**Kick-off: desktop filament 3D printer**

We sell equipment to school workshops, university labs and small prototype shops. They keep asking for a desktop FDM printer that they can repair themselves. We plan to build 100 a year. Processes and suppliers are open.

**What it must do**
- Print parts of up to 220 x 180 x 200 mm (width, depth, height) and 1 kg.
- Travel at 200 mm/s in the horizontal plane.
- Run 1.75 mm filament, PLA as well as soft, rubbery grades. The nozzle must reach 260 °C and the print surface 60 °C.
- Find the height of its print surface by itself. Pupils won't level it by hand.
- Print without a computer, from a memory card with its own display, and also over USB.

**What it must fit**
- A bench place 500 mm wide and 600 mm deep, wherever its moving parts stand; the mains plug and loose cable loops may reach beyond. Height with a full spool: 700 mm at most.
- Ordinary 1 kg spools, up to 200 mm across and 75 mm wide, with a bore of 50 to 55 mm. The printer carries the spool itself.
- 230 V mains through a detachable IEC cord. All loads together stay within 240 W.
- One person carries it: 10 kg at most without the spool.

**How it will live**
- Indoors at 15 to 30 °C, five days a week, with single prints of up to 12 hours.
- Exposed metal must be earthed.
- When the power is cut, nothing may drop onto the print.
- A technician must be able to clear a jam or change a nozzle with hand tools, without realigning the axes afterwards.

Please come back with a layout, the choices behind it, and an honest list of what still needs testing.

---

## What each axis has to push

I set the acceleration at 2 m/s², so 200 mm/s is reached in 10 mm (0.2² / (2 x 2)). The heaviest moving thing is the bed: under 1 kg empty, 2 kg with the largest print.

| Axis | Needed | Available, to be tested |
|---|---|---|
| Head, sideways (X) | 0.55 kg x 2 + 2 N drag = 3 N | about 26 N at speed |
| Bed, front to back (Y) | 2 kg x 2 + 3 N drag = 7 N | about 22 N at speed |
| Gantry, up (Z), worse screw | 1.1 kg = 11 N | about 55 N |
| Filament | 30 N allowed | about 40 N |

X and Y use 16-tooth GT2 pulleys, which give 32 mm a turn, so 200 mm/s is only 6.3 turns a second. NEMA 17 steppers drive them directly.

## A sliding bed under a portal

| Choice | Taken | Alternative | Why it loses |
|---|---|---|---|
| Layout | bed slides in Y, gantry rises | cube with a sinking bed | 12 frame edges against 7 members; it saves only the 4 N that accelerates the bed |
| Frame | 30 x 30 slotted aluminium | portal cut from 6 mm plate | the thin plate bends fore and aft unless it is braced |
| Lift | a screw at each side | one screw | 0.01 mm of play over bushes 34 mm apart becomes 0.09 mm at a head 309 mm away |
| Feed | motor on the head | motor on the frame, long tube | soft filament compresses in the tube; the motor's 0.27 kg costs 0.5 N |

The sliding bed costs depth: 230 mm of bed and 212 mm of travel sweep 442 mm, which the bench allows.

The width follows from the head. Its carriage is 52 mm wide and runs between X ends 306 mm apart, so the nozzle travels 254 mm. That leaves 17 mm on each side of the largest print for a purge line. The X motor hangs outside the left Z rod, and the machine is 446 mm wide.

## Keeping the nozzle on its line

All guides are 8 mm hardened rods with standard ball bushes, rated 274 N. The head hangs on two rods, one 45 mm above the other, because the nozzle is 33 mm in front of them and would otherwise tip. With free ends, the pair sags by 5.4 x 306³ / (48 x 206,000 x 402) = 0.04 mm. Held ends cut this to a quarter; the pressed sockets lie between.

The X belt runs in the plane of the rods, so its pull doesn't twist the gantry. Two jack screws tension it. They stand on the rods' ends, so the rods carry the load and the printed end only guides the tensioner. On Y, a screw tilts a small lever that carries the idler.

The bed rides on three bushes, two left and one right. A fourth would fight any twist between the rods.

## A gantry that stays up without power

The Tr8 x 8 screws don't lock. With the head at the left, that screw carries 11 N, which turns it back with 11 x 8 / 2π = 14 N mm before friction. Friction in the acetal nut takes about half of this away, and the motor's detent holds about 12 N mm. It should stay up, but a hard knock may move it. A finer screw would hold better and lift more slowly.

## Heat next to plastic

A 40 W cartridge heats a small aluminium block. Above it, a stainless break with a 2.8 mm neck leads into a finned sink with its own fan. The PTFE liner ends inside the sink, 11 mm above the block. The air duct stays 5 mm from the block; the printed housing comes within 3.6 mm of its upper left edge.

At 60 °C in a 15 °C room, the bed loses about 0.117 m² x 12 W/m²K x 45 K = 63 W. Its etched copper heater gives 130 W cold. A copper plane on top spreads the heat and is the target of the inductive probe, which reads it through the PEI film.

If the bed's transistor sticks on in a 30 °C room, the bed settles near 100 °C: there it loses 0.117 x 12 x 70 = 98 W, and the warm copper still draws 130 / 1.31 = 99 W. ABS begins to soften at that heat. A bimetal thermostat, soldered into the heater's track under the bed, therefore opens at 85 °C without the processor. It carries the full 11 A, and closes again once it has cooled.

## Pieces and how they are made

| Pieces | Material | Process | What it asks of the shape |
|---|---|---|---|
| Frame members | aluminium 6063-T6 | sawn profile, few drilled holes | one section, square ends |
| Gussets, side plates, Y carriage | aluminium 5052 and 6061 | laser cut | flat; small holes in the carriage drilled and tapped |
| Rods, spool pin | hardened shaft steel | cut, chamfered | plain cylinders |
| Brackets, head, boxes, display | ABS | filament printing | a flat face to stand on, gabled openings |
| Cover over the mains terminals | ABS V0 | filament printing | the same |
| Heater block | aluminium 6061-T6 | sawn bar, drilled | straight holes only |
| Nozzle, feed wheel | brass | turned, then milled | round blanks |
| Heat break; sink | stainless 303; aluminium 6061-T6 | turned | round, bored on the axis |
| Bed and two circuit boards | FR4 | etched; boards populated | flat |

At 100 a year, printing needs no tool for each of some thirty shapes. ABS stands the warmth of the motors, where PLA would creep. Printed holes aren't accurate enough for the rods, so their sockets are reamed: 7.97 mm where they are closed, 7.92 mm in the slit holders of the Y rods, both a press fit.

Motors, bushes, belts, pulleys, fans, sensors, supply, display module and corner brackets are bought.

## Leads that move all day

The head and bed bundles are each wrapped round a 3 mm nylon strand and gripped at both ends, so that they bend in a loop and not at a solder joint. Only the glass-fibre leads of heater and thermistor pass the hot block. The others cross the carriage about 20 mm higher.

## Building and repairing it

First the members' anodising is ground off where corner brackets, side plates and gussets will bear, so that one earth stud serves the whole frame. Slot nuts go in next. Then follow base, portal, supply and controller box, Z motors, bed, gantry, head, display and spool arms. The supply is wired on the bench, where its terminals can be reached. Last, each member is measured against the inlet's earth pin: 0.1 ohm at most.

Two screws, reached from behind between the belt's runs, release the whole extruder. The belt stays clamped in the carriage.

## Check against the brief

| Target | Verdict |
|---|---|
| 220 x 180 x 200 mm | Met: nozzle travel 254 x 212 x 222 mm |
| 1 kg print at 200 mm/s | To be tested: 7 N needed, about 22 N expected |
| PLA and soft filament | To be tested: the guides end 4.8 mm either side of the feed wheel's axis |
| Nozzle 260 °C, bed 60 °C | To be tested, above all the ABS beside the block with the blower off, and whether the bed's thermostat stays closed while the bed heats up |
| Finds its own surface | To be tested: on copper the probe switches at only 1.6 mm |
| Card, display, USB | Met in the layout: card socket and 20 x 4 display at the front, USB socket under an opening in the controller box's top; a print from each still has to be tried |
| 500 mm wide, 600 mm deep | Met without the hood: 446 mm, and 501 mm from the display to the bed's cable cover at its rear stop; with the hood still to be worked out |
| 700 mm high | Met: 602 mm with a 200 mm spool of 50 mm bore |
| Spool | Met: 110 mm between the stubs; a 55 mm bore leaves about 9 mm to the beam |
| 230 V by IEC cord, loads within 240 W | Met at the supply's output: C14 inlet; the loads take 18.3 A x 12 V = 220 W from the supply. Counted at the inlet, 240 W would need a supply 92 % efficient, which this kind seldom is; the buyer has to say which is meant, and the second would call for a weaker bed heater |
| 10 kg | Estimated at about 8.2 kg without the spool and the hood. A hood of 460 x 510 x 400 mm has 1 m² of wall: 2.4 kg in 2 mm polycarbonate, which is too much, but 1.2 kg in 1 mm; to be tried for stiffness and weighed with its door and lock |
| 12-hour prints, five days a week, at 15 to 30 °C | To be tested: flex life of the bundles, and the ABS round the motors in a 30 °C room |
| Earthed metal | Missed in part: one stud earths the frame through its bared joints; rods, motors, bed carriage and hot end sit in plastic without an earth and are near 12 V only. Each needs an earth lead to the nearest frame member, the moving ones through the cable loops; how these leads are fastened, on bare metal at both ends, has to be worked out |
| Nothing drops | To be tested, as above, also with a knock; if the gantry sinks, it needs the finer screw |
| Jam or nozzle with hand tools | Met: the axes stay untouched; after a nozzle change only the probe's height offset is set again |

**Weak spots, all still open:**
- The heater block has no cut-out of its own and relies on the processor. It needs a second sensor that opens a relay in its heater's own 12 V feed without the processor, while the fans run on; the trip temperatures of block and bed have to be tested.
- There is no guard. The bed's edge passes 6 mm from the supply's bracket, and the hot end is open. A clear hood must enclose bed and head, with a door that only a technician's key opens before they stand still and have cooled. Its room on the bench, the cable loops' way through its back, its share of the 1.8 kg left and the warmth inside have to be worked out.
- Both Z motors share one driver, so a gantry knocked out of level stays so until someone squares it. Pupils won't, so each motor needs its own driver, and the probe must level the gantry from readings at left and right.
- The duct's floor is 1 mm above the print and the probe's face 0.8 mm, so a curled edge can touch them. The duct must sit higher and the probe must lift while printing; how far is still to be settled.

**Not yet in the model that follows, and no release without them:**
- the hot end's relay and its sensor
- the hood and its lock
- the earth leads
- the second Z driver
- the higher duct and the lifting probe

design.py (build123d, millimetres) builds the pieces and their assembly, and ends with product, the parts list, where each made piece names the folder of its shop programs. Its other words: bodies: what moves as one, the first standing still; joins: how the copies of a body hold; joints: a tree, each at 0 in the pose drawn; flexible: thin and springy; stops: copies that meet at the end of a range; couples: gears, screws, belts and cables; followers: pushed along until they touch; springs: their two ends; cables: drawn only; order: each copy with the way it comes from, and how far; show: about six seconds of the product at work; comes_out: pulls right out; carries: the load of its use; yearly: how many are made in a year; spec: the ratings, loads, sizes and flows of such a product; drives: what moves each axis; tools: tool points with their payload; unit: two parts of one bought reducer or screw. Part 1 of 4:

FILE: design.py
"""Desktop filament printer of the i3 kind on a frame of 30 x 30 extrusion."""

import math
from collections import defaultdict
from contextlib import contextmanager

from build123d import *


# ---------------------------------------------------------------- standard parts
PROFILE, SLOT_W, SLOT_LIP, SLOT_ROOM, SLOT_SIDE, SLOT_DEPTH = 30, 8.2, 2.1, 16.5, 5, 9  # 30 x 30 profile, slot 8
CORE_D, CORNER_VOID_D, CORNER_VOID_AT, PROFILE_R = 6.8, 3.3, 11.6, 1
HALF = PROFILE / 2
M3_CLEAR, M4_CLEAR, M5_CLEAR, M8_CLEAR = 3.4, 4.5, 5.5, 9
M3_SINK, M5_SINK, M8_SINK, INSERT_D, INSERT_L = 6.2, 10, 15, 4, 4  # counterbores; M3 heat-set insert
PILOT_29, PILOT_22 = 2.3, 1.75  # for thread-forming screws 2.9 and 2.2
LEAD_IN, EDGE_BREAK = 0.5, 0.3
ROD_D, TIGHT, SLIT_TIGHT = 8, 0.03, 0.08  # the rods are pressed into reamed sockets: a closed one is strained 0.4 %, a slit one springs
ROD_SOCKET, DRILL_POINT = ROD_D - TIGHT, 118
M3_AF, M3_NUT_H, M3_LOCK_H, M4_NUT_H = 5.5, 2.4, 4, 3.2
WASHER_D, WASHER_T = 15, 1  # ISO 7093 M5
SLOT_NUT_L, SLOT_NUT_END, SLOT_NUT_W, SLOT_NUT_T, SLOT_NUT_RIB, SLOT_NUT_BALL = 12.5, 4.5, 12.5, 5.6, 1.2, 3.5
STRAND_D, BED_WRAP, HEAD_WRAP = 3, 6.4, 8  # each moving bundle is wrapped round a nylon strand
SQUEEZE = 0.4  # left open between the halves of a clamp
BUSH_D, BUSH_L, BUSH_GROOVE = 15, 24, (3.25, 4.35)  # LM8UU
MOTOR_S, MOTOR_PITCH, MOTOR_PILOT, MOTOR_SEAT, MOTOR_CAP = 42.3, 31, 22, 22.4, 9  # NEMA 17
SHORT_MOTOR = 30
LONG_MOTOR = 40
SHAFT_D, SHAFT_L, SHAFT_FLAT = 5, 24, 2
MOTOR_HOLES = [(a * MOTOR_PITCH / 2, b * MOTOR_PITCH / 2) for a in (-1, 1) for b in (-1, 1)]
BELT_PITCH, BELT_W, BELT_BACK, BELT_LAND, BELT_TOOTH = 2, 6, 0.38, 0.26, 0.7  # GT2; back and land from the pitch line
PULLEY_TEETH, PULLEY_FLANGE, PULLEY_FACE, IDLER_W = 16, 13, 7, 9
FORK_HALF = IDLER_W / 2 + INSERT_L  # an idler runs on an M3 screw, which ends in an insert in the far cheek
PULLEY_R = PULLEY_TEETH * BELT_PITCH / (2 * math.pi)
SWITCH_PITCH, SWITCH_T, SWITCH_OFF, SWITCH_FREE, SWITCH_PRESSED = 9.5, 6.4, -2.5, 8.9, 0.8  # microswitch 20 x 10 x 6.4
STRIKER = 5.5  # each switch is worked by the head of a bolt, which is set and locked by a nut
CORNER_LEG, CORNER_WALL, CORNER_HOLE = 30, 4, 17

# ---------------------------------------------------------------- frame; y = 0 is the plane of the Z rods
FRAME_W, UPRIGHT_L, FOOT_H, PAD_T = 360, 328, 14, 6
SIDE_L, PORTAL_Y, BED_Y = 300, 45, -18  # side members; middle of the uprights; middle of the base
BASE_LOW = FOOT_H + PAD_T
BASE_Z, BASE_TOP = BASE_LOW + HALF, BASE_LOW + PROFILE
SIDE_X, BEAM_Z = FRAME_W / 2 - HALF, BASE_TOP + UPRIGHT_L + HALF
FRONT_Y, REAR_Y = BED_Y - SIDE_L / 2 - HALF, BED_Y + SIDE_L / 2 + HALF
PORTAL_FRONT, PORTAL_BACK = PORTAL_Y - HALF, PORTAL_Y + HALF
PLATE_PITCH, PLATE_EDGE, PLATE_R, GUSSET_T, SIDE_PLATE_T = 20, 10, 2, 3, 2
GUSSET_HOLES = [(0, 0), *[p for k in (1, 2) for p in ((k * PLATE_PITCH, 0), (0, k * PLATE_PITCH))]]
SIDE_PLATE_HOLES = [(-PLATE_PITCH, 0), (0, 0), (PLATE_PITCH, 0), (0, PLATE_PITCH), (0, 2 * PLATE_PITCH)]
PAD_L, PAD_HOLE, PAD_GRIP, FOOT_SEAT = 50, 24, 3, 3.4
GRIP, WALL_T = 5, 8  # under an M5 head in a printed bracket; that bracket's wall
TONGUE_W, TONGUE_H = SLOT_W - 0.6, 1.5  # locates a printed piece in a slot
CAP_H, CAP_T = 8, 1.6
CAP_WING, CAP_BARB, CAP_SPRUNG, CAP_DEEP = 1.2, 0.35, 0.15, 8.6  # the cap's wings snap behind the slot's lips and press on their flanks
EARTH_Y, TOOTHED_T, RING_T, SPRING_WASHER_T = 100, 0.5, 0.8, 0.9  # the earth stud, M4, under the right side member

# ---------------------------------------------------------------- Y axis
Y_ROD_X, Y_ROD_Z = 85, 59.5
Y_ROD_L, Y_BUSH_Y = 330, 32
Y_BUSHES = [(-Y_ROD_X, -Y_BUSH_Y), (-Y_ROD_X, Y_BUSH_Y), (Y_ROD_X, 0)]
Y_STROKE = SIDE_L / 2 - Y_BUSH_Y - BUSH_L / 2
HOLDER_W, HOLDER_SCREW, STRAP_SCREW, STRAP_T = 42, 14, 12, 8
CARRIAGE_Z, CARRIAGE_T, CARRIAGE_HALF, CARRIAGE_BAY = 65, 6, 110, 78
SPACER_L, BED_W, BED_T, BED_PITCH, BED_CORNER = 6, 254, 3.2, 105, 5
BED_D, BED_INNER, FILM_T = 230, (-70, 7, 70), 0.2  # the middle standoff stands clear of the belt holder
BED_Z = CARRIAGE_Z + CARRIAGE_T + SPACER_L
BED_HOLES = [(a * BED_PITCH, b * BED_PITCH) for a in (-1, 1) for b in (-1, 0, 1)] + [(0, y) for y in BED_INNER]
PIP, PIP_SEAT, STANDOFF_TAP, BED_SINK = (2, 0.8), (2.2, 1), 5, 6.8  # a standoff's pip and its seat in the bed, across and deep; its screw's countersink
BED_STAT = (-39, -37)  # the bed's thermostat, over a window of the carriage
TAB_X, TAB_W, TAB_L, TAB_HOLE, TAB_PLAY = -107, 29, 19, 6, 0.3  # the bed's cable tab
BED_PADS, JOINT_ROOM = [(-9, 14), (-2, 15), (2, 15), (9, 14)], 2.6  # solder pads on the tab; room over them
BED_COVER_W, BED_COVER_Z, BED_COVER_BEVEL, NOSE_D = 35, (-1, BED_T + INSERT_L), 1.5, (15, 11)
GRIP_Y, GRIP_Z, NOSE_L, SADDLE_HALF, SADDLE_FLAT = (26, 38), 2.8, 5, 5, 2.5  # the cover's nose, and its saddle for the bundle
BED_TIE_Y = GRIP_Y[1] - 3.5
Y_BELT_Z, Y_MOTOR_X = 42, 16.5
Y_MOTOR_Y, Y_IDLER_Y = 102, -157
CLAMP_X, CLAMP_Y, CLAMP_L, CLAMP_SCREWS, CLAMP_GRIP = -7, -10, 26, (-8, 2), 20  # belt holder, from the bed's middle
Y_SWITCH = (-14.4, BED_Y + CLAMP_Y + CLAMP_L / 2 + STRIKER + Y_STROKE + SWITCH_FREE - SWITCH_PRESSED, 53.5)
Y_STRIKER = Vector(Y_SWITCH[0] + SWITCH_T / 2, CLAMP_L / 2, Y_SWITCH[2] + SWITCH_OFF - CARRIAGE_Z)  # on the belt holder
Y_MOUNT_SCREWS, IDLER_MOUNT_SCREW, TENSION_Z = (-4, 31), 10, 12
LEVER_PIVOT_Z, LEVER_W, LEVER_D, TENSION_BOSS = 27, 10, 14, (-181, -171)  # the screw has 3 to go, which tilts the lever by 11 degrees
LEVER_PLAY, CHEEK_R, IDLER_FLANGE_SCREW = 0.3, 4.5, 16

# ---------------------------------------------------------------- Z axis
Z_MOTOR_Z, Z_PLATE_T, Z_ROD_OFF, Z_ROD_L, Z_SCREW_L, Z_LEAD = 82.5, 7.5, 17, 320, 319, 8
Z_TOP_T, Z_TOP_H, Z_TOP_SKIN = 5, 19, 1
Z_ROD_X, Z_TOP_Z = SIDE_X + Z_ROD_OFF, Z_MOTOR_Z + Z_ROD_L + Z_TOP_SKIN
Z_BRACKET_SCREWS, WING_T, Z_GRIP = (-9, -24.5), 4, 6  # below the motor's face
Z_TOP_SCREWS = (-10, 8.5)  # outward of the lead screw
NUT_D, NUT_T, NUT_BARREL, NUT_L, NUT_CIRCLE = 24, 3.5, 10.2, 15, 18
NUT_OFF = NUT_CIRCLE / 2 * math.cos(math.radians(45))

# ---------------------------------------------------------------- X axis; heights from the X ends' underside
GANTRY_Z, END_H, X_RODS, X_BELT_Z = 231.5, 58, (7, 52), 28
X_ROD_Y, X_ROD_L, END_FRONT, END_BACK = 15, 370, 6.5, 23.5
TUBE_R, END_IN, X_MOTOR_OFF, X_IDLER_OFF = 10.5, 29, 32, 20
X_MOTOR_SCREWS = [(a, b) for a, b in MOTOR_HOLES if a > 0 or b > 0]
X_SWITCH = (END_IN + SWITCH_PRESSED - SWITCH_FREE, X_ROD_Y, -3.5)
TENSIONER_AT, JACK_L = TUBE_R + 1, 16
DOWEL_D, DOWEL_L, DOWEL_IN, DOWEL_PLAY, DOWEL_Z = 4, 20, 8, 0.1, (15, 44)  # the tensioner slides on two dowels

# ---------------------------------------------------------------- head; from the nozzle's tip
HEAD_AT = Vector(19.5, BED_Y, 207.5)
HEAD_ROD_Y = X_ROD_Y - HEAD_AT.Y
HEAD_RODS = [GANTRY_Z + z - HEAD_AT.Z for z in X_RODS]
HEAD_BELT_Z = GANTRY_Z + X_BELT_Z - HEAD_AT.Z
X_STRIKER_Y, X_STRIKER_Z = HEAD_ROD_Y + SWITCH_OFF, GANTRY_Z + X_SWITCH[2] - SWITCH_T / 2 - HEAD_AT.Z
HEAD_HALF, HEAD_LOW, HEAD_TOP, CARRIAGE_TOP = 26, 11, 104, 88.5
BODY_BACK, MOTOR_Y, COVER_Y = 21, -10, -23
BODY_LEFT, BODY_RIGHT, BODY_LOW, FAN_X, LUG_X = -25, 16.5, 19, -18, -28
BUSH_GAP = 1.4
X_BUSHES = [*[(a * (BUSH_L + BUSH_GAP) / 2, HEAD_RODS[1]) for a in (-1, 1)], (0, HEAD_RODS[0])]
X_TIES = [(x + a * 8, z) for x, z in X_BUSHES for a in (-1, 1)]
TIE_W, TIE_T, TIE_GROOVE = 2.5, 1, 1.6
HEAD_SCREWS, HEAD_SCREW_GRIP = [(-12, HEAD_BELT_Z), (12, HEAD_BELT_Z)], 5.6
COVER_SCREWS = [(-23, 56), (12.5, 56)]
GUIDE_HALF, GUIDE_L, GUIDE_TOP, GUIDE_SADDLE, GUIDE_Z, GUIDE_D = 8, 11, 21, 5, 15.5, 4  # guides the hot end's glass-fibre leads only
CHANNEL_X, CHANNEL_TOP = (-22, FAN_X), 52  # takes the motor's and the blower's leads over the fan
WING_LOW, LEAD_SLOT_X, LEAD_SLOT_Z = 36.5, 17.5, (38.8, 43.4)  # the plastic leads pass through the carriage's wings
LOOM_Z, LOOM_ARM = 42.3, [(-5.5, 39.2), (5.5, 39.2), (5.5, 49.5), (3, 52.5), (-3, 52.5), (-5.5, 49.5)]  # the bundle's axis; the arm that carries it
STRAND_Y, LOOM_Y, LOOM_TIES, LOOM_END, LOOM_SADDLE = (34, 46), 55, (58, 64), 67, 45  # the strand's socket; where the wrap begins
FILAMENT_D, FEED_Z = 1.75, 83
FEED_D, FEED_RIM, FEED_HUB, FEED_L, FEED_GROOVE_Z, FEED_GROOVE_R = 7, 8, 11, 12, 9, 1.5  # FEED_D is the groove's floor
FEED_TEETH, GASH_W, GASH_DEEP, GASH_L = 20, 1, 0.3, 4.5
FILAMENT_WAY, NIP, FUNNEL_D, FUNNEL_L = 2.2, 4.8, 3.6, 2  # the guides end NIP above and below the wheel's axis
PINCH_D, PINCH_W, PINCH_PIN, PINCH_SUNK = 16, 5, 5, 2.4  # bearing 625
FEED_X, PINCH_X = -(FEED_D + FILAMENT_D) / 2, (PINCH_D + FILAMENT_D) / 2
PIVOT = (FEED_X + MOTOR_PITCH / 2, FEED_Z - MOTOR_PITCH / 2)
FEED_MOTOR_SCREWS = [(FEED_X + a, FEED_Z + b) for a, b in MOTOR_HOLES if a < 0 or b < 0]
DOOR_HALF, DOOR_STOP, DOOR_GAP, SLEEVE_L, TAB_TOP = 9.7, 2.5, 1.5, 20, 121
SPRING_Y, SPRING_Z, SPRING_L, SPRING_NUT_X = 6, 98.5, 12.5, -4.5
SPRING_D, SPRING_WIRE, SPRING_COILS, SPRING_FREE = 5.5, 0.8, 6, 15
SINK_Z, SINK_L, SINK_D, SINK_CORE, FINS, FIN_T, FIN_PITCH = 20, 41, 22, 9, 11, 1, 2.5
COLLAR_D, COLLAR_TOP, COLLAR_LOW, NECK_D, NECK_L = 16, 3.7, 3, 12, 6  # groove mount
NECK_PLAY = 0.4  # the sink hangs by its upper collar and is clamped at the neck; its other shoulders stay clear
SINK_TOP = SINK_Z + SINK_L
HOT_THREAD, THREAD_LEAD, HOT_BORE, LINER_D, LINER_BORE, LINER_TOP = 6, 0.6, 2, 4, 4.1, 75  # M6 x 1
BREAK_LOW, BREAK_NECK, BREAK_UP, BREAK_D, BORE_MOUTH = 6, 2, 9, 2.8, 2.6
BLOCK_Z, BLOCK_W, BLOCK_H, BLOCK_Y, BLOCK_SCREW_X = 6, 16, 12, (-9, 14), -4.5
HEATER_Y, HEATER_Z, HEATER_D, SENSOR_Y, SENSOR_Z, SENSOR_D = 8.5, 7, 6, -5.8, 5.5, 3  # in the block
NOZZLE_L, NOZZLE_D, NOZZLE_CONE, NOZZLE_HEX, NOZZLE_AF, NOZZLE_BORE, NOZZLE_RELIEF = 12, 8, 2, 3, 7, 0.4, (4.6, 1.5)
HEATER_L, HOT_GAP = 20, 5
HEATER_END, HEATER_LEAD = BLOCK_W / 2 + 1.5, 15  # only the cartridge's unheated ends stand out of the block; its leads run straight before they turn
FAN_S, FAN_T, FAN_PITCH, FAN_Z = 30, 10, 24, 33.5
BLOWER_AT, BLOWER_T, BLOWER_EARS = (10.5, 35.5), 15, [(-23, 20.5), (21, -18.5)]
DUCT_SCREW, PROBE_AT, PROBE_D, PROBE_L, PROBE_LUG, PROBE_NUT_H = (11, 6), (24, -15), 8, 35, (13, 21), 4
DUCT_LIP, DUCT_FLOOR, DUCT_ROOF, DUCT_WALL = -20, 2.3, 5, 1.5  # the outlet, 20 x 4.5, looks down at the nozzle's tip
PROBE_GAP = 0.8  # rated 4 on steel, the probe switches 1.6 over the bed's copper (1.3 assured), with the nozzle 0.6 (0.3) over the film

# ---------------------------------------------------------------- display; from the middle of its face
PANEL_W, PANEL_H, PANEL_WALL, PANEL_SKIRT, PANEL_LEAN = 152, 60, 2, 12, 45
PANEL = Location((0, -240, 42), (PANEL_LEAN, 0, 0))
WINDOW_AT, WINDOW, KNOB_AT, RESET_AT = (-13, 5), (77, 27), (62, 10), (61, -9)
LCD_SIZE, LCD_PITCH, LCD_FRONT, LCD_PINS, PCB_T, HEADER_H = (98, 60), (93, 55), 7.5, (-39, 27.5), 1.6, 2.5  # 2004 module
LCD_Z = -PANEL_WALL - LCD_FRONT
PANEL_BOARD_Z = LCD_Z - 2 * PCB_T - HEADER_H
PANEL_BOARD = (-73, 73, -26, 35)
LCD_SCREWS = [(WINDOW_AT[0] + a * LCD_PITCH[0] / 2, WINDOW_AT[1] - LCD_PITCH[1] / 2) for a in (-1, 1)]
PANEL_SCREW_X, PANEL_SCREW_Y, SUPPORT_X, SUPPORT_T = 69, (-19, 24), 58, 10  # the lower lugs stand clear of the reset key
LUG_HALF = 3.5
PANEL_SCREWS = [(a * PANEL_SCREW_X, y) for a in (-1, 1) for y in PANEL_SCREW_Y]
ENCODER_H, ENCODER_L, ENCODER_FLAT, KNOB_GAP = 6.5, 15, 1.5, 1
KNOB_SCREW = Vector(0, 5.8, 3.6)
RIBBONS, CARD_AT, BUZZER_AT = [(10, 8), (-18, 8)], (-58.5, 5), (47, 27)

# ---------------------------------------------------------------- controller box; from the left upright's rear face
BOX_AT = Vector(-SIDE_X, PORTAL_BACK, 86.5)
BOX_HALF, BOX_H, BOX_FLOOR, BOX_SEAM, BOX_WALL, BOX_FRONT = 27, 115, 8.5, 7, 2, 4  # the front wall goes on below the floor
BOX_D = 92
BOX_PORTS, FIXING_X, FIXING_Z, KNUCKLE_Z = (39.5, 90.5), (-22.5, 20), (4.5, 99), (28, 86)  # the door's knuckle lies between the two hinges
HINGE_X, HINGE_Y, HINGE_R, HINGE_IN, HINGE_T, HINGE_PLAY = 22.5, 6.5, 4.5, 13, 3, 0.3  # the door's axis; where a hinge's leaf begins
HINGE_BACK = HINGE_Y + HINGE_R
BOX_DOOR_SWING = 2 * math.degrees(math.atan2(HINGE_R + HINGE_PLAY, HINGE_R))  # until its edge meets the hinges
LOCK_AT, LOCK_LUG, LOCK_L = (1.5, 80), 5, 8  # one screw through the box's top keeps the door shut
PORT_TIE_X, PORT_TIE_UP, PORT_SLOT = (-10.5, 3.5), 11.5, 2
BED_LOOP_X, HEAD_LOOP_X, GANTRY_LOOP_X, PORT_RUN = -3.5, -1.5, -6.4, 55  # where the bundles lie under the ties; their run into the box
BOARD_AT, BOARD_SIZE, BOARD_PITCH = (-21, 47.5, 60), (80, 98), (72, 90)
BOARD_HOLES = [(a * BOARD_PITCH[0] / 2, b * BOARD_PITCH[1] / 2) for a in (-1, 1) for b in (-1, 1)]
SOCKETS = {"supply": (19, -43.5), "bed": (35.5, -17), "hot end": (34.5, -1), "usb": (-5, 41.5),  # on the board
           "feed": (-35.5, 32), "x": (-35.5, 16), "y": (-35.5, 0), "z left": (-35.5, -16), "z right": (-35.5, -32),
           "ribbon 1": (1.5, -37), "ribbon 2": (-9.5, -37), "y switch": (8, 44.5), "x switch": (17, 44.5), "probe": (27, 44.5),
           "bed sensor": (35.5, 9), "nozzle sensor": (35.5, 18), "blower": (35.5, 27), "sink fan": (35.5, 36)}

# ---------------------------------------------------------------- supply; from the right upright's rear face
PSU_AT = Vector(SIDE_X, PORTAL_BACK, 83.5)
PSU_X, PSU_H, PSU_HOLES, SHROUD_TOP = (-26.5, 23.5), 200, (24.5, 174.5), 31
PSU_D, PSU_STEP, PSU_BASE_HOLE, TERMINAL_PITCH = 99, 17, 80, 9.5
SHROUD_X, SHROUD_D, SHROUD_WALL, SHROUD_LOW = (-28.5, 26), 102, 2, BASE_TOP - PSU_AT.Z
INLET_AT, INLET_CUT = (62, -16.5), (47.5, 27.5)  # IEC C14 with switch and fuse
EARTH_HOLE, OUTLET_AT = (-22, 14), (30, -22)
RELIEF_HOLE, RELIEF_FLATS = 12.7, 11.4  # strain relief bushing for a flat cord 7.2 x 3.8
BRACE_T, BRACE_SCREW_X = 3.5, -39

# ---------------------------------------------------------------- spool
ARM_X, ARM_T, ARM_H, ARM_R, BOSS_D, BOSS_L, ARM_SCREW = 65, 8, 114.5, 12, 15, 10, -5
ARM_LEAN = 75  # a spool of 200 that hangs by a bore of 73 clears the beam
AXLE_D, AXLE_UP, AXLE_PLAY, AXLE_LIP, LIP_T = 4, 2.5, 0.4, 1, 2  # the stubs end 20 short of the spool, so a thin pin spans them
AXLE_L = 2 * (ARM_X + ARM_T - LIP_T) - 1
SPOOL_D, SPOOL_W, SPOOL_HUB, SPOOL_FLANGE, SPOOL_BORE = 196, 70, 100, 3, 50

CUT = Mode.SUBTRACT
LOW = (Align.CENTER, Align.CENTER, Align.MIN)
RIGHT, LEFT, BACK, FRONT, UP, DOWN = (Vector(v) for v in ((1, 0, 0), (-1, 0, 0), (0, 1, 0), (0, -1, 0), (0, 0, 1), (0, 0, -1)))


# ================================================================ features
def block(x, y, z, mode=Mode.ADD):
    """A box between two values on each axis."""
    with Locations(Vector(*[sum(span) / 2 for span in (x, y, z)])):
        Box(*[abs(b - a) for a, b in (x, y, z)], mode=mode)


def boss(d, at, way, length, mode=Mode.ADD):
    with Locations(Plane(at, z_dir=way)):
        Cylinder(d / 2, length, align=LOW, mode=mode)


def hole(d, at, way, depth, lead=0):
    """A hole from its mouth inward, with a lead-in chamfer if asked."""
    boss(d, at, way, depth, CUT)
    if lead:
        with Locations(Plane(at, z_dir=way)):
            Cone(d / 2 + lead, d / 2, lead, align=LOW, mode=CUT)


def sunk_hole(d, head, sunk, at, way, depth):
    hole(d, at, way, depth)
    hole(head, at, way, sunk)


def insert_hole(at, way, depth=INSERT_L + 2):
    hole(INSERT_D, at, way, depth)


def socket_sizes(depth, d=ROD_SOCKET):
    """Length of the full bore and of the drill's point, where a chamfered rod goes in by depth."""
    slope = math.tan(math.radians(DRILL_POINT / 2))
    return depth - (d / 2 - ROD_D / 2 + LEAD_IN) / slope, d / 2 / slope


def rod_socket(at, way, depth, d=ROD_SOCKET):
    """Drilled out and reamed after printing; the rod's end seats in the drill's point."""
    bore, point = socket_sizes(depth, d)
    hole(d, at, way, bore, LEAD_IN)
    with Locations(Plane(Vector(at) + way * bore, z_dir=way)):
        Cone(d / 2, 0, point, align=LOW, mode=CUT)


def prism(axis, outline, span, mode=Mode.ADD):
    """An outline in the two other coordinates, extruded along an axis between two values."""
    k = "xyz".index(axis)
    face = Face(Wire.make_polygon([(*p[:k], span[0], *p[k:]) for p in outline]))
    extrude(face, amount=abs(span[1] - span[0]), dir=[(i == k) * math.copysign(1, span[1] - span[0]) for i in range(3)], mode=mode)


def turned(outline, mode=Mode.ADD):
    """An outline of (radius, z), revolved about z."""
    revolve(Face(Wire.make_polygon([(r, 0, z) for r, z in outline])), Axis.Z, mode=mode)


def bevelled(x, y, c):
    """A rectangle's outline with its corners cut by c."""
    return [(x[0] + c, y[0]), (x[1] - c, y[0]), (x[1], y[0] + c), (x[1], y[1] - c), (x[1] - c, y[1]), (x[0] + c, y[1]), (x[0], y[1] - c), (x[0], y[0] + c)]


def hexagon(af, at=(0, 0)):
    return [(at[0] + af / math.sqrt(3) * math.cos(k * math.pi / 3), at[1] + af / math.sqrt(3) * math.sin(k * math.pi / 3)) for k in range(6)]


def about(half, middle=0):
    return middle - half, middle + half


def facet(corner, legs, inward=0):
    """The plane that takes a corner off, with legs along x, y and z; what is kept lies below it."""
    normal = Vector(*[-1 / leg for leg in legs]).normalized()
    return Plane(Vector(corner) + Vector(legs[0], 0, 0) - normal * inward, z_dir=normal)


def other_hand(part):
    return mirror(part, Plane.YZ)


def belt_clamp(axis, along, across, pitch_z, phase=0):
    """A slot that takes the belt's upper run, with a ridge between each two teeth."""
    land, tip = pitch_z - BELT_LAND - 0.05, pitch_z - BELT_LAND - BELT_TOOTH - 0.1
    ridges = [s for k in range(-20, 21) if along[0] + 1 < (s := phase % BELT_PITCH + k * BELT_PITCH) < along[1] - 1]
    floor = [p for s in ridges for p in ((s - 0.6, tip), (s - 0.35, land), (s + 0.35, land), (s + 0.6, tip))]
    prism(axis, [(along[0], tip), *floor, (along[1], tip), (along[1], pitch_z + BELT_BACK), (along[0], pitch_z + BELT_BACK)], across, CUT)


# ================================================================ frame
def profile_section():
    floor, bay = HALF - SLOT_DEPTH, SLOT_ROOM / 2
    flank = [(SLOT_W / 2, HALF + 1), (SLOT_W / 2, HALF - SLOT_LIP), (bay, HALF - SLOT_LIP), (bay, HALF - SLOT_SIDE), (bay - SLOT_DEPTH + SLOT_SIDE, floor)]
    with BuildSketch() as section:
        RectangleRounded(PROFILE, PROFILE, PROFILE_R)
        with PolarLocations(0, 4):
            Polygon(*flank[::-1], *[(-x, y) for x, y in flank], align=None, mode=CUT)
        Circle(CORE_D / 2, mode=CUT)
        with GridLocations(2 * CORNER_VOID_AT, 2 * CORNER_VOID_AT, 2, 2):
            Circle(CORNER_VOID_D / 2, mode=CUT)
    return section.sketch


def make_cross_member():
    section = profile_section()
    with BuildPart() as member:
        extrude(section, amount=FRAME_W / 2, both=True)
        chamfer([edge for end in member.faces().filter_by(Plane.XY) for edge in end.edges()], EDGE_BREAK)  # the ends lie open to the hand
    return member.part


def make_side_member():
    section = profile_section()
    with BuildPart() as member:
        extrude(section, amount=SIDE_L / 2, both=True)
        sunk_hole(M8_CLEAR, M8_SINK, SLOT_DEPTH, (0, HALF, PORTAL_Y - BED_Y), FRONT, PROFILE)  # the upright's bolt bears on the core
        sunk_hole(M4_CLEAR, M8_SINK, SLOT_DEPTH, (0, HALF, EARTH_Y - BED_Y), FRONT, PROFILE)  # a bare seat for the earth stud
    return member.part


UPRIGHT_TAP, UPRIGHT_HOLES = 20, [PSU_AT.Z + z - BASE_TOP for z in PSU_HOLES]


def make_upright():
    section = profile_section()
    with BuildPart() as member:
        extrude(section, amount=UPRIGHT_L)
        hole(8, (0, 0, 0), UP, UPRIGHT_TAP)  # M8
        for z in UPRIGHT_HOLES:  # the supply's screws
            hole(M4_CLEAR, (0, -HALF, z), BACK, PROFILE)
    return member.part


def make_gusset():
    e, far = PLATE_EDGE, 2 * PLATE_PITCH + PLATE_EDGE
    with BuildPart() as plate:
        with BuildSketch() as plan:
            Polygon((-e, -e), (far, -e), (far, e), (e, far), (-e, far), align=None)
            fillet(plan.vertices(), PLATE_R / 2)
            with Locations(*GUSSET_HOLES):
                Circle(M5_CLEAR / 2, mode=CUT)
        extrude(amount=GUSSET_T)
    return plate.part


def make_side_plate():
    with BuildPart() as plate:
        with BuildSketch() as plan:  # a T
            Rectangle(2 * (PLATE_PITCH + PLATE_EDGE), 2 * PLATE_EDGE)
            with Locations((0, PLATE_PITCH)):
                Rectangle(2 * PLATE_EDGE, 2 * (PLATE_PITCH + PLATE_EDGE))
            fillet(plan.vertices(), 2 * PLATE_R)
            with Locations(*SIDE_PLATE_HOLES):
                Circle(M5_CLEAR / 2, mode=CUT)
        extrude(amount=SIDE_PLATE_T)
    return plate.part


def make_foot_pad():
    """Ties a corner of the base from below; the foot's axis is the origin."""
    far = PAD_L - HALF
    with BuildPart() as pad:
        with BuildSketch() as plan:
            Polygon((-HALF, -HALF), (far, -HALF), (far, HALF), (HALF, far), (-HALF, far), align=None)
            fillet(plan.vertices(), 3)
        extrude(amount=-PAD_T)
        chamfer(pad.edges().group_by(Axis.Z)[0], 1.5)
        hole(M5_CLEAR, (0, 0, 0), DOWN, PAD_T)
        for x, y in ((PAD_HOLE, 0), (0, PAD_HOLE)):
            sunk_hole(M5_CLEAR, WASHER_D + 0.6, PAD_T - PAD_GRIP, (x, y, -PAD_T), UP, PAD_T)
    return pad.part


def make_slot_cap():
    """Snaps into the top of an upright's front slot; two wings spring back from the end of its stem."""
    stem, flank, catch = 0.7, SLOT_W / 2 + CAP_SPRUNG, SLOT_LIP + 0.1
    half = [(stem, 0), (stem, CAP_DEEP - CAP_WING), (stem + 0.8, CAP_DEEP - CAP_WING), (flank - CAP_WING, catch), (flank - CAP_WING, 0.8), (flank, 0.8),
            (flank, catch), (flank + CAP_BARB, catch), (flank + CAP_BARB, catch + 0.4), (flank - 0.3, catch + 1.2), (stem + 0.5 + CAP_WING, CAP_DEEP)]
    with BuildPart() as cap:
        block(about(HALF), (-CAP_T, 0), (-CAP_H, 0))
        prism("z", half + [(-x, y) for x, y in half[::-1]], (-CAP_H, 0))
    return cap.part


def make_spool_arm_right():
    """From the middle of the beam's top, at the arm's inner face."""
    eye, foot = (0, ARM_LEAN, ARM_H), 7
    with BuildPart() as arm:
        prism("x", [(-HALF, 0), (HALF, 0), (HALF, foot + 3), (ARM_LEAN + 4, ARM_H - 14), (ARM_LEAN + 5, ARM_H - 9), (ARM_LEAN - 10, ARM_H + 4), (-HALF, foot + 2)], (0, ARM_T))
        boss(2 * ARM_R, eye, RIGHT, ARM_T)
        boss(BOSS_D, eye, LEFT, BOSS_L)
        block((-BOSS_L - 1.5, 0), about(HALF), (0, foot))
        for y in (-HALF, HALF - 4):
            prism("y", [(0, foot), (-8, foot), (0, foot + 8 if y > 0 else foot + 2)], (y, y + 4))
        prism("y", [(0, foot), (-8, foot), (0, foot + 8)], (-9, -5.5))
        block((0, ARM_T), about(TONGUE_W / 2), (-TONGUE_H, 0))  # tongue in the beam's slot
        sunk_hole(M5_CLEAR, M5_SINK - 0.2, foot - GRIP, (ARM_SCREW, 0, foot), DOWN, foot)
        bore, low = AXLE_D + AXLE_PLAY, ARM_H + AXLE_UP + AXLE_PLAY / 2
        with BuildSketch(Plane.YZ.offset(-BOSS_L)):  # the pin's seat, inside the stub
            with Locations((ARM_LEAN, low + AXLE_LIP / 2)):
                SlotCenterToCenter(AXLE_LIP, bore, rotation=90)
        extrude(amount=BOSS_L + ARM_T - LIP_T, mode=CUT)
        hole(bore, (ARM_T, ARM_LEAN, low + AXLE_LIP), LEFT, LIP_T)  # the spool's weight keeps the pin behind this lip; lifted, it slides out
    return arm.part


def make_spool_arm_left():
    return other_hand(make_spool_arm_right())


def guide_rod(length, d=ROD_D):
    with BuildPart() as rod:
        Cylinder(d / 2, length)
        chamfer(rod.edges().filter_by(GeomType.CIRCLE), LEAD_IN)
    return rod.part


def make_x_rod():
    return guide_rod(X_ROD_L)


def make_y_rod():
    return guide_rod(Y_ROD_L)


def make_z_rod():
    return guide_rod(Z_ROD_L)


def make_spool_axle():
    return guide_rod(AXLE_L, AXLE_D)


# ================================================================ Y axis
Y_SOCKET = ((0, HALF, Y_ROD_Z - BASE_TOP), FRONT, Y_ROD_L / 2 - SIDE_L / 2, ROD_D - SLIT_TIGHT)


def make_y_rod_holder():
    """Stands on a cross member; the rod comes in from +y."""
    axis, top = Y_ROD_Z - BASE_TOP, CARRIAGE_Z - BASE_TOP - 0.8
    half = [(HOLDER_W / 2, 0), (HOLDER_W / 2, WALL_T - 1), (HOLDER_W / 2 - 1, WALL_T), (8.5, WALL_T), (8, top - 1), (7, top)]
    with BuildPart() as holder:
        prism("y", half + [(-x, z) for x, z in half[::-1]], about(HALF))
        prism("x", [(-TONGUE_W / 2, 0), (TONGUE_H - TONGUE_W / 2, -TONGUE_H), (TONGUE_W / 2 - 0.5, -TONGUE_H), (TONGUE_W / 2, -1), (TONGUE_W / 2, 0)], about(5))  # squares it in the slot
        rod_socket(*Y_SOCKET)
        prism("y", [(-3.2, axis - 0.5), (3.2, axis - 0.5), (2, top), (-2, top)], (-HALF, 0), CUT)  # shows whether the rod is home
        block(about(1), about(HALF), (axis + 1, top), CUT)  # lets the socket spring
        for a in (-1, 1):
            sunk_hole(M5_CLEAR, M5_SINK, WALL_T - GRIP, (a * HOLDER_SCREW, 0, WALL_T), DOWN, WALL_T)
    return holder.part


CLAMP_HOLES = [(CLAMP_X, CLAMP_Y + y) for y in CLAMP_SCREWS]
STRAP_HOLES = [(x + a * STRAP_SCREW, y) for x, y in Y_BUSHES for a in (-1, 1)]


def make_y_carriage():
    h, bay = CARRIAGE_HALF, CARRIAGE_BAY
    side = [(bay, -bay), (h - 8, -h), (h, -h), (h, h), (h - 8, h), (bay, bay)]
    seat = 2 * math.sqrt((BUSH_D / 2) ** 2 - (CARRIAGE_Z - Y_ROD_Z) ** 2)  # a bush lies on both edges of its slot
    with BuildPart() as plate:
        with BuildSketch() as plan:
            Polygon(*side, *[(-x, -y) for x, y in side], align=None)
            fillet(plan.vertices(), 3)
            with GridLocations(78, 74, 2, 2):  # windows
                RectangleRounded(48, 54, 8, mode=CUT)
            with Locations(*Y_BUSHES):
                Rectangle(seat, BUSH_L + 0.2, mode=CUT)
            with Locations(*STRAP_HOLES, *CLAMP_HOLES):  # M3
                Circle(1.5, mode=CUT)
        extrude(amount=CARRIAGE_T)
        with Locations(*[Plane((x, y, 0), z_dir=DOWN) for x, y in BED_HOLES]):  # the bed is screwed on from below
            CounterSinkHole(M3_CLEAR / 2, BED_SINK / 2, counter_sink_angle=90)
    return plate.part


def make_bush_strap():
    """About the axis of its bush, which it clamps into the carriage's slot."""
    top = CARRIAGE_Z - Y_ROD_Z
    with BuildPart() as strap:
        block(about(STRAP_SCREW + 3.5), about(10), (top - STRAP_T, top))
        boss(BUSH_D + 3.6, (0, -10, 0), BACK, 20)
        hole(BUSH_D, (0, -10, 0), BACK, 20)
        block(about(BUSH_D / 2), about(10), (0, top), CUT)
        block(about(BUSH_D + 1), about(10), (top - SQUEEZE, BUSH_D), CUT)
        for a in (-1, 1):
            hole(M3_CLEAR, (a * STRAP_SCREW, 0, top), DOWN, STRAP_T)
    return strap.part


def make_y_belt_holder():
    """Hangs under the carriage; both ends of the belt are pressed into its toothed slot."""
    left, pitch_z = 2 * CLAMP_X - BELT_W / 2, Y_BELT_Z + PULLEY_R - CARRIAGE_Z
    with BuildPart() as holder:
        block((left, BELT_W / 2), about(CLAMP_L / 2), (pitch_z - 6, 0))
        chamfer(holder.edges().filter_by(Axis.X).group_by(Axis.Z)[0], 1.5)
        belt_clamp("x", about(CLAMP_L / 2), (-BELT_W / 2 - 0.2, BELT_W / 2), pitch_z)
        for y in CLAMP_SCREWS:
            sunk_hole(M3_CLEAR, M3_SINK, 6 - pitch_z - CLAMP_GRIP, (CLAMP_X, y, pitch_z - 6), UP, 6 - pitch_z)
        insert_hole(Y_STRIKER, FRONT, 7)
    return holder.part


def make_y_motor_mount():
    """About the pulley's middle; its back lies on the rear member."""
    back, h = REAR_Y - HALF - Y_MOTOR_Y, MOTOR_S / 2
    sx, sy, sz = Y_SWITCH[0], Y_SWITCH[1] - Y_MOTOR_Y, Y_SWITCH[2] - Y_BELT_Z
    with BuildPart() as mount:
        block((sx - 7, Y_MOTOR_X), (back - WALL_T, back), about(h))
        block((Y_MOTOR_X, Y_MOUNT_SCREWS[1] + 9), (back - WALL_T, back), (-h, BASE_TOP - Y_BELT_Z))
        prism("x", [(back, -h), (back, h), (3 - h, h), (-h, h - 3), (-h, 3 - h), (3 - h, -h)], (Y_MOTOR_X - WALL_T, Y_MOTOR_X))
        prism("x", [(back, -10), (back, h), (sy - 4, h), (sy - 4, 2), (back - WALL_T - 5, -10)], (sx - 7, sx))  # carries the switch
        block((sx, Y_MOTOR_X - WALL_T), (back - WALL_T, back), (BASE_TOP + 4 - Y_BELT_Z, h), CUT)  # open above the member
        hole(MOTOR_SEAT, (Y_MOTOR_X, 0, 0), LEFT, WALL_T, LEAD_IN)
        eave = MOTOR_SEAT / 2 * math.sqrt(0.5)  # a gable lets the seat print without support
        prism("x", [(0, 0), (-eave, eave), (-2 * eave, 0), (-eave, -eave)], (Y_MOTOR_X - WALL_T, Y_MOTOR_X), CUT)
        for y, z in MOTOR_HOLES:
            hole(M3_CLEAR, (Y_MOTOR_X, y, z), LEFT, WALL_T)
        hole(7, (sx, MOTOR_PITCH / 2, MOTOR_PITCH / 2), LEFT, 7)  # way for a screw and its driver
        hole(5.5, (Y_MOTOR_X, sy, sz + SWITCH_PITCH / 2), LEFT, WALL_T)  # way for the switch's driver
        for a in (-1, 1):
            hole(PILOT_22, (sx, sy, sz + a * SWITCH_PITCH / 2), LEFT, 7)
        for x in Y_MOUNT_SCREWS:
            sunk_hole(M5_CLEAR, M5_SINK, WALL_T - GRIP, (x, back - WALL_T, BASE_Z - Y_BELT_Z), BACK, WALL_T)
    return mount.part


def make_y_idler_mount():
    """From the middle of the front member's underside: the lever's cheeks, and the boss of the screw that tilts it."""
    py, pz = Y_IDLER_Y - FRONT_Y, LEVER_PIVOT_Z - BASE_LOW
    near, far, screw = *(y - FRONT_Y for y in TENSION_BOSS), TENSION_Z - BASE_LOW
    ear, root, end = IDLER_FLANGE_SCREW + 6, pz + 1.5, py + CHEEK_R
    flange = [(HALF, 0), (ear, ear - HALF), (ear, HALF + 6), (FORK_HALF + 2, HALF + 6), (FORK_HALF + 2, root)]
    with BuildPart() as mount:
        block(about(HALF), (-8, end), (-GRIP, 0))
        prism("y", flange + [(-x, z) for x, z in flange[::-1]], (HALF, HALF + GRIP))  # takes the belt's pull straight into the member
        prism("x", [(HALF, 0), (end, 0), (end, pz), (py, pz + CHEEK_R - 0.1), (HALF, root)], about(LEVER_W))  # the cheeks fall away from the lever's shoulders
        boss(2 * CHEEK_R, (-LEVER_W, py, pz), RIGHT, 2 * LEVER_W)
        block(about(LEVER_W / 2 + LEVER_PLAY), (far, end), (-GRIP, PROFILE), CUT)
        block(about(5), (near, far), (screw - 6, 0))
        prism("y", [(-9, -GRIP), (-5, screw - 1), (5, screw - 1), (9, -GRIP)], (far - 5, far))  # shoulders
        hole(M3_CLEAR, (-LEVER_W, py, pz), RIGHT, 2 * LEVER_W)
        hole(M3_CLEAR, (0, near, screw), BACK, far - near)
        insert_hole((0, far, screw), FRONT, INSERT_L)
        for a in (-1, 1):
            hole(M5_CLEAR, (a * IDLER_MOUNT_SCREW, 0, 0), DOWN, GRIP)
            hole(M5_CLEAR, (a * IDLER_FLANGE_SCREW, HALF, HALF), BACK, GRIP)
    return mount.part


def make_y_idler_lever():
    """About its pivot."""
    idler, tail, neck = Y_BELT_Z - LEVER_PIVOT_Z, TENSION_Z - LEVER_PIVOT_Z - 5, CHEEK_R + 0.5
    with BuildPart() as lever:
        prism("x", bevelled(about(LEVER_D / 2), (tail, idler + 6), 3), about(FORK_HALF))
        for a in (-1, 1):
            block((a * LEVER_W / 2, a * FORK_HALF), about(LEVER_D / 2), (tail, neck), CUT)
        block(about(IDLER_W / 2), about(LEVER_D / 2), (idler - PULLEY_FLANGE / 2 - 0.6, idler + 6), CUT)
        for z in (0, idler):
            hole(M3_CLEAR, (FORK_HALF, 0, z), LEFT, 2 * FORK_HALF)
        insert_hole((-FORK_HALF, 0, idler), RIGHT, INSERT_L)
    return lever.part


def make_heated_bed():
    w, d, c = BED_W / 2, BED_D / 2, BED_CORNER
    with BuildPart() as bed:
        prism("z", bevelled(about(w), about(d), c), (0, BED_T))
        block(about(TAB_W / 2, TAB_X), (d, d + TAB_L), (0, BED_T))
        for x, y in BED_HOLES:  # blind, so that the top is unbroken under the film
            hole(PIP_SEAT[0], (x, y, 0), UP, PIP_SEAT[1])
        hole(3.2, (TAB_X, d + TAB_HOLE, 0), UP, BED_T)
        for x, y in BED_PADS[::3]:
            hole(2.1, (TAB_X + x, d + y, 0), UP, BED_T)
    return bed.part


SADDLE_TOP = BED_COVER_Z[1] - GRIP_Z
SADDLE = [(SADDLE_HALF, 0), (SADDLE_HALF, SADDLE_TOP - SADDLE_HALF + SADDLE_FLAT), (SADDLE_FLAT, SADDLE_TOP)]  # one half, about the bundle's axis


def make_bed_cable_cover():
    """From the tab's root, on the bed's underside. It is laid over the soldered leads and straddles the tab; a tie draws the bundle up into its saddle."""
    (low, top), half, c, room = BED_COVER_Z, BED_COVER_W / 2, BED_COVER_BEVEL, TAB_W / 2 - 2.5
    with BuildPart() as cover:
        prism("y", [(-half, low), (half, low), (half, top - c), (half - c, top), (c - half, top), (-half, top - c)], (TAB_PLAY, GRIP_Y[0]))
        with Locations(Plane((0, GRIP_Y[0], GRIP_Z), z_dir=BACK)):
            Cone(NOSE_D[0] / 2, NOSE_D[1] / 2, NOSE_L, align=LOW)
        prism("y", [(x, GRIP_Z + z) for x, z in SADDLE + [(-x, z) for x, z in SADDLE[::-1]]], GRIP_Y)
        block(about(half), (0, GRIP_Y[1]), BED_COVER_Z, Mode.INTERSECT)
        block(about(TAB_W / 2 + TAB_PLAY), (0, TAB_L + TAB_PLAY), (low, BED_T), CUT)
        prism("z", [(-room, TAB_HOLE + 4), (room, TAB_HOLE + 4), (room, TAB_L), (2, GRIP_Y[0] - 1), (-2, GRIP_Y[0] - 1), (-room, TAB_L)], (low, BED_T + JOINT_ROOM), CUT)
        hole(BED_WRAP, (0, GRIP_Y[1], GRIP_Z), FRONT, GRIP_Y[1] - TAB_L)
        block(about(BED_WRAP / 2), (TAB_L, GRIP_Y[1]), (low, GRIP_Z), CUT)
        insert_hole((0, TAB_HOLE, BED_T), UP, INSERT_L)
    return cover.part


# ================================================================ Z axis
Z_TOP_SOCKET = ((Z_ROD_OFF, 0, -Z_TOP_T), UP, Z_TOP_T - Z_TOP_SKIN)


def make_z_bracket_right():
    """From the middle of the motor's face."""
    inner, outer, front, wall, clear = -25, 28, -22.5, PORTAL_FRONT - WALL_T, MOTOR_S / 2 + 0.5
    low = BASE_TOP - Z_MOTOR_Z
    with BuildPart() as bracket:
        prism("z", [(inner, PORTAL_FRONT), (inner, front + 6), (inner + 6, front), (outer - 6, front), (outer, front + 6), (outer, PORTAL_FRONT)], (0, Z_PLATE_T))
        prism("y", [(inner, 0), (inner, -11), (-HALF, -24), (-HALF, low), (HALF, low), (HALF, -25), (outer, -10), (outer, 0)], (wall, PORTAL_FRONT))
        block((-HALF - WING_T, -HALF), (wall, PORTAL_BACK - 3), (low, Z_PLATE_T))  # wing on the upright's inner face
        prism("z", [(inner, PORTAL_FRONT), (-HALF, PORTAL_FRONT), (-HALF, PORTAL_BACK - 3), (inner + 3, PORTAL_BACK - 3), (inner, PORTAL_BACK - 6)], (0, Z_PLATE_T))  # stiffens the wing
        block(about(TONGUE_W / 2), (PORTAL_FRONT, PORTAL_FRONT + TONGUE_H), (low, Z_PLATE_T))  # tongue in the upright's front slot
        for x in ((inner, -clear), (clear, outer)):  # ribs
            prism("x", [(front + 8, 0), (front + 8, -2), (wall, -10), (wall, 0)], x)
        hole(MOTOR_SEAT, (0, 0, 0), UP, Z_PLATE_T, LEAD_IN)
        hole(ROD_SOCKET, (Z_ROD_OFF, 0, Z_PLATE_T), DOWN, Z_PLATE_T, LEAD_IN)  # reamed; the rod stands on the motor
        for x, y in MOTOR_HOLES:
            sunk_hole(M3_CLEAR, M3_SINK, Z_PLATE_T - Z_GRIP, (x, y, Z_PLATE_T), DOWN, Z_PLATE_T)
        for z in Z_BRACKET_SCREWS:
            hole(M5_CLEAR, (-HALF, PORTAL_Y, z), LEFT, WING_T)
    return bracket.part


def make_z_bracket_left():
    return other_hand(make_z_bracket_right())

def make_z_top_right():
    """From the lead screw's axis, on the bracket's top."""
    inner, outer, front, wall = -19, 27, -10, PORTAL_FRONT - WALL_T
    with BuildPart() as top:
        prism("z", [(inner, PORTAL_FRONT), (inner, 12), (-10, 0), (-5, front + 3), (-1, front), (outer - 5, front), (outer, front + 5), (outer, wall), (outer - 8, PORTAL_FRONT)], (-Z_TOP_T, 0))
        prism("y", [(inner, 0), (inner, -Z_TOP_H), (outer - 8, -Z_TOP_H), (outer, 8 - Z_TOP_H), (outer, 0)], (wall, PORTAL_FRONT))
        prism("z", [(outer, wall), (outer, PORTAL_FRONT), (outer - 8, PORTAL_FRONT)], (-Z_TOP_H, 0), CUT)
        for x, reach, drop in (((inner, inner + 3.5), 12, Z_TOP_H), ((-4.5, -1.5), 6, Z_TOP_H), ((outer - 4, outer), 0, Z_TOP_H - 8)):  # ribs
            prism("x", [(reach, -Z_TOP_T), (wall, -drop), (wall, -Z_TOP_T)], x)
        rod_socket(*Z_TOP_SOCKET)
        hole(ROD_D - 2, (Z_ROD_OFF, 0, 0), DOWN, Z_TOP_T)  # lets the drill's point through
        hole(ROD_D + 1, (0, 0, -Z_TOP_T), UP, Z_TOP_T, LEAD_IN)  # steadies the screw's end
        for x in Z_TOP_SCREWS:
            sunk_hole(M5_CLEAR, 9.2, WALL_T - GRIP, (x, wall, BEAM_Z - Z_TOP_Z), BACK, WALL_T)
    return top.part


def make_z_top_left():
    return other_hand(make_z_top_right())


# ================================================================ X axis
X_SOCKETS = [((END_IN, X_ROD_Y, z), LEFT, END_IN - Z_ROD_X + X_ROD_L / 2) for z in X_RODS]
DOWEL_GUIDES = [((TUBE_R, X_ROD_Y, z), LEFT, DOWEL_L - DOWEL_IN + 0.5) for z in DOWEL_Z]
DOWEL_SEATS = [((TENSIONER_AT, X_ROD_Y, z), RIGHT, DOWEL_IN + 0.5) for z in DOWEL_Z]


def x_end():
    """What both X ends share, as for the left one; from the Z rod's axis, on the underside."""
    bore, ridge, deep = (BUSH_D - SLIT_TIGHT) / 2, BUSH_D / 2 - 1, BUSH_L + 0.25  # a layer to spare behind each bush
    barb, (a, b) = BUSH_D / 2 - 0.3, BUSH_GROOVE  # a ring snaps into each bush's outer groove
    half = [(0, 0), (bore + LEAD_IN, 0), (bore, LEAD_IN), (bore, a + 0.05), (barb, a + 0.3), (barb, b - 0.3), (bore, b - 0.05), (bore, deep), (ridge, deep + 1)]
    with BuildPart() as end:
        block((-TUBE_R, END_IN), (END_FRONT, END_BACK), (0, END_H))
        boss(2 * TUBE_R, (0, 0, 0), UP, END_H)
        boss(25, (Z_ROD_OFF, 0, END_H), DOWN, 8)  # carries the nut
        block((END_IN, END_IN + 5), about(HALF), (0, END_H), CUT)
        turned(half + [(r, END_H - z) for r, z in half[::-1]], CUT)
        with Locations(Rot(0, 0, 35) * Pos(0, -TUBE_R, 0)):  # lets the tube spring round the bushes
            Box(1, TUBE_R, END_H, align=LOW, mode=CUT)
        hole(NUT_BARREL + 0.2, (Z_ROD_OFF, 0, END_H), DOWN, NUT_L, LEAD_IN)
        for a in (-1, 1):
            insert_hole((Z_ROD_OFF + a * NUT_OFF, -a * NUT_OFF, END_H), DOWN)
        for place in X_SOCKETS:
            rod_socket(*place)
        prism("x", bevelled(about(5, X_ROD_Y), about(9, X_BELT_Z), 3), (-TUBE_R, END_IN), CUT)  # way for the belt
    return end.part


def make_x_motor_end():
    shared, far = x_end(), -X_MOTOR_OFF - 21
    with BuildPart() as end:
        prism("y", [(-TUBE_R, END_H), (far + 10, END_H), (far, END_H - 10), (far, 38.5), (far + 10, 38.5), (far + 14, 43), (-23.5, 43),
                    (-15.5, X_BELT_Z), (-23.5, 14), (-23.5, 4.5), (-TUBE_R, 4.5)], (END_FRONT, END_BACK))
        prism("x", bevelled(about(5, X_ROD_Y), about(9, X_BELT_Z), 3), (-24, -TUBE_R), CUT)
        add(shared)
        for x, z in X_MOTOR_SCREWS:
            sunk_hole(M3_CLEAR, M3_SINK, 5, (x - X_MOTOR_OFF, END_FRONT, X_BELT_Z + z), BACK, END_BACK - END_FRONT)
        prism("y", [(10, 0), (13.5, X_SWITCH[2]), (END_IN, X_SWITCH[2]), (END_IN, 0)], (END_FRONT, END_BACK))  # pad for the switch
        for a in (-1, 1):
            hole(PILOT_22, (X_SWITCH[0], X_SWITCH[1] + a * SWITCH_PITCH / 2, X_SWITCH[2]), UP, 7.2)
    return end.part


def make_x_idler_end():
    shared = other_hand(x_end())
    with BuildPart() as end:
        add(shared)
        for z in X_RODS:  # the jack screws bear on the rods' ends
            hole(M3_CLEAR, (TUBE_R, X_ROD_Y, z), LEFT, TUBE_R, 0.3)
        for place in DOWEL_GUIDES:
            hole(DOWEL_D + DOWEL_PLAY, *place, 0.3)
    return end.part


def make_x_tensioner():
    """In the idler end's coordinates. The belt draws it onto its jack screws, and their lock nuts keep the setting; the idler end only guides it."""
    near, far, nose = TENSIONER_AT, 24.5, 29
    with BuildPart() as tensioner:
        prism("y", [(near, 0), (far, 0), (far, 10), (nose, 14.5), (nose, END_H - 14.5), (far, END_H - 10), (far, END_H), (near, END_H)], (END_FRONT, END_BACK))
        prism("x", bevelled((END_FRONT, END_BACK), (0, END_H), 3), (near, nose), Mode.INTERSECT)
        block((near, X_IDLER_OFF + PULLEY_FLANGE / 2 + 0.6), about(IDLER_W / 2, X_ROD_Y), about(PULLEY_FLANGE / 2 + 1, X_BELT_Z), CUT)
        hole(M3_CLEAR, (X_IDLER_OFF, END_BACK, X_BELT_Z), FRONT, FORK_HALF)
        insert_hole((X_IDLER_OFF, END_FRONT, X_BELT_Z), BACK, INSERT_L)
        for z in X_RODS:
            sunk_hole(M3_CLEAR, M3_SINK, 7, (far, X_ROD_Y, z), LEFT, far - near)
            prism("x", hexagon(M3_AF, (X_ROD_Y, z)), (near, near + M3_LOCK_H), CUT)
            for layers, across in ((1, 5.2), (2, M3_CLEAR)):  # a slot, then a square, so that the trap's roof prints as straight bridges
                block((near, near + M3_LOCK_H + 0.25 * layers), about(M3_CLEAR / 2, X_ROD_Y), about(across / 2, z), CUT)
        for place in DOWEL_SEATS:
            hole(DOWEL_D - TIGHT, *place, 0.3)
    return tensioner.part


# ================================================================ head; its printed pieces share the nozzle's tip as origin
def make_x_carriage():
    h, y, rear = HEAD_HALF, HEAD_ROD_Y, HEAD_ROD_Y + BELT_W / 2 + 1
    low, high = LEAD_SLOT_Z
    with BuildPart() as carriage:
        prism("y", [(-h, CARRIAGE_TOP - 2), (2 - h, CARRIAGE_TOP), (h - 2, CARRIAGE_TOP), (h, CARRIAGE_TOP - 2), (h, WING_LOW), (HALF, WING_LOW), (HALF, 17), (9, HEAD_LOW),
                    (-9, HEAD_LOW), (-12, 14), (-h, 14), (-h, 25), (-HALF, 25), (-HALF, WING_LOW), (-h, WING_LOW)], (BODY_BACK, y))
        block(about(h), (y, rear), about(9.5, HEAD_BELT_Z + 1))
        block(about(2), (rear, rear + 1.2), (HEAD_BELT_Z, HEAD_BELT_Z + 10.5))  # rib
        prism("y", LOOM_ARM, (y, LOOM_END))
        block(about(h), (STRAND_Y[1], LOOM_END), (WING_LOW, LOOM_SADDLE), CUT)  # two ties draw the bundle up into this saddle
        hole(HEAD_WRAP, (0, STRAND_Y[1], LOOM_Z), BACK, LOOM_END - STRAND_Y[1])
        hole(STRAND_D + 0.1, (0, STRAND_Y[1], LOOM_Z), FRONT, STRAND_Y[1] - STRAND_Y[0], 0.3)
        for a in (-1, 1):  # the leads are laid in from the side, under the belt and over the rod
            block((a * (BUSH_L / 2 + 1), a * h), (y, rear), (WING_LOW, HEAD_BELT_Z))
            prism("x", [(BODY_BACK, low), (rear, low), (rear, high), (BODY_BACK + 6.5, high), (BODY_BACK, CHANNEL_TOP)], (a * LEAD_SLOT_X, a * h), CUT)
        belt_clamp("y", about(h), (y - BELT_W / 2 - 0.2, rear + 1.2), HEAD_BELT_Z + PULLEY_R, phase=-HEAD_AT.X)
        block(about(h), (y - BELT_W / 2 - 1, rear), about(1.8, HEAD_BELT_Z - PULLEY_R + 0.3), CUT)  # the lower run passes
        block((STRIKER - h, -HALF / 2), (BODY_BACK, rear), about(4, X_STRIKER_Z))
        block((-h, STRIKER - h), (BODY_BACK, rear), about(4, X_STRIKER_Z), CUT)
        insert_hole((STRIKER - h, X_STRIKER_Y, X_STRIKER_Z), RIGHT, 7)
        block(about(GUIDE_HALF), (y, y + GUIDE_L), (HEAD_LOW, GUIDE_TOP))
        block(about(GUIDE_HALF), (y + GUIDE_L - GUIDE_SADDLE, y + GUIDE_L), (HEAD_LOW, GUIDE_Z), CUT)  # a tie draws the leads up into this saddle
        hole(GUIDE_D, (0, BODY_BACK, GUIDE_Z), BACK, 2 * y, 2)
        block(about(GUIDE_D / 2), (BODY_BACK, 2 * y), (HEAD_LOW, GUIDE_Z), CUT)
        for z in HEAD_RODS:
            hole(ROD_D + 2, (-h, y, z), RIGHT, 2 * h)
        for x, z in X_BUSHES:
            hole(BUSH_D + 0.1, (x - BUSH_L / 2 - 0.1, y, z), RIGHT, BUSH_L + 0.2)  # the steps of its layers take up the play
        for x, z in X_TIES:
            block(about(TIE_W / 2 + 0.5, x), (BODY_BACK, BODY_BACK + TIE_GROOVE), about(BUSH_D / 2 + 2, z), CUT)
            block(about(TIE_W / 2 + 0.5, x), (y - 4.6, y), about(BUSH_D / 2, z), CUT)
            for a in (-1, 1):
                block(about(TIE_W / 2 + 0.5, x), (BODY_BACK, y), (z + a * BUSH_D / 2, z + a * (BUSH_D / 2 + 2)), CUT)
        for x, z in HEAD_SCREWS:
            sunk_hole(M3_CLEAR, M3_SINK, rear - BODY_BACK - HEAD_SCREW_GRIP, (x, rear, z), FRONT, rear - BODY_BACK)
            block(about(2.5, x), (y - BELT_W / 2 - 1, rear), (z - PULLEY_R, z), CUT)  # no feather edges toward the lower run
    return carriage.part
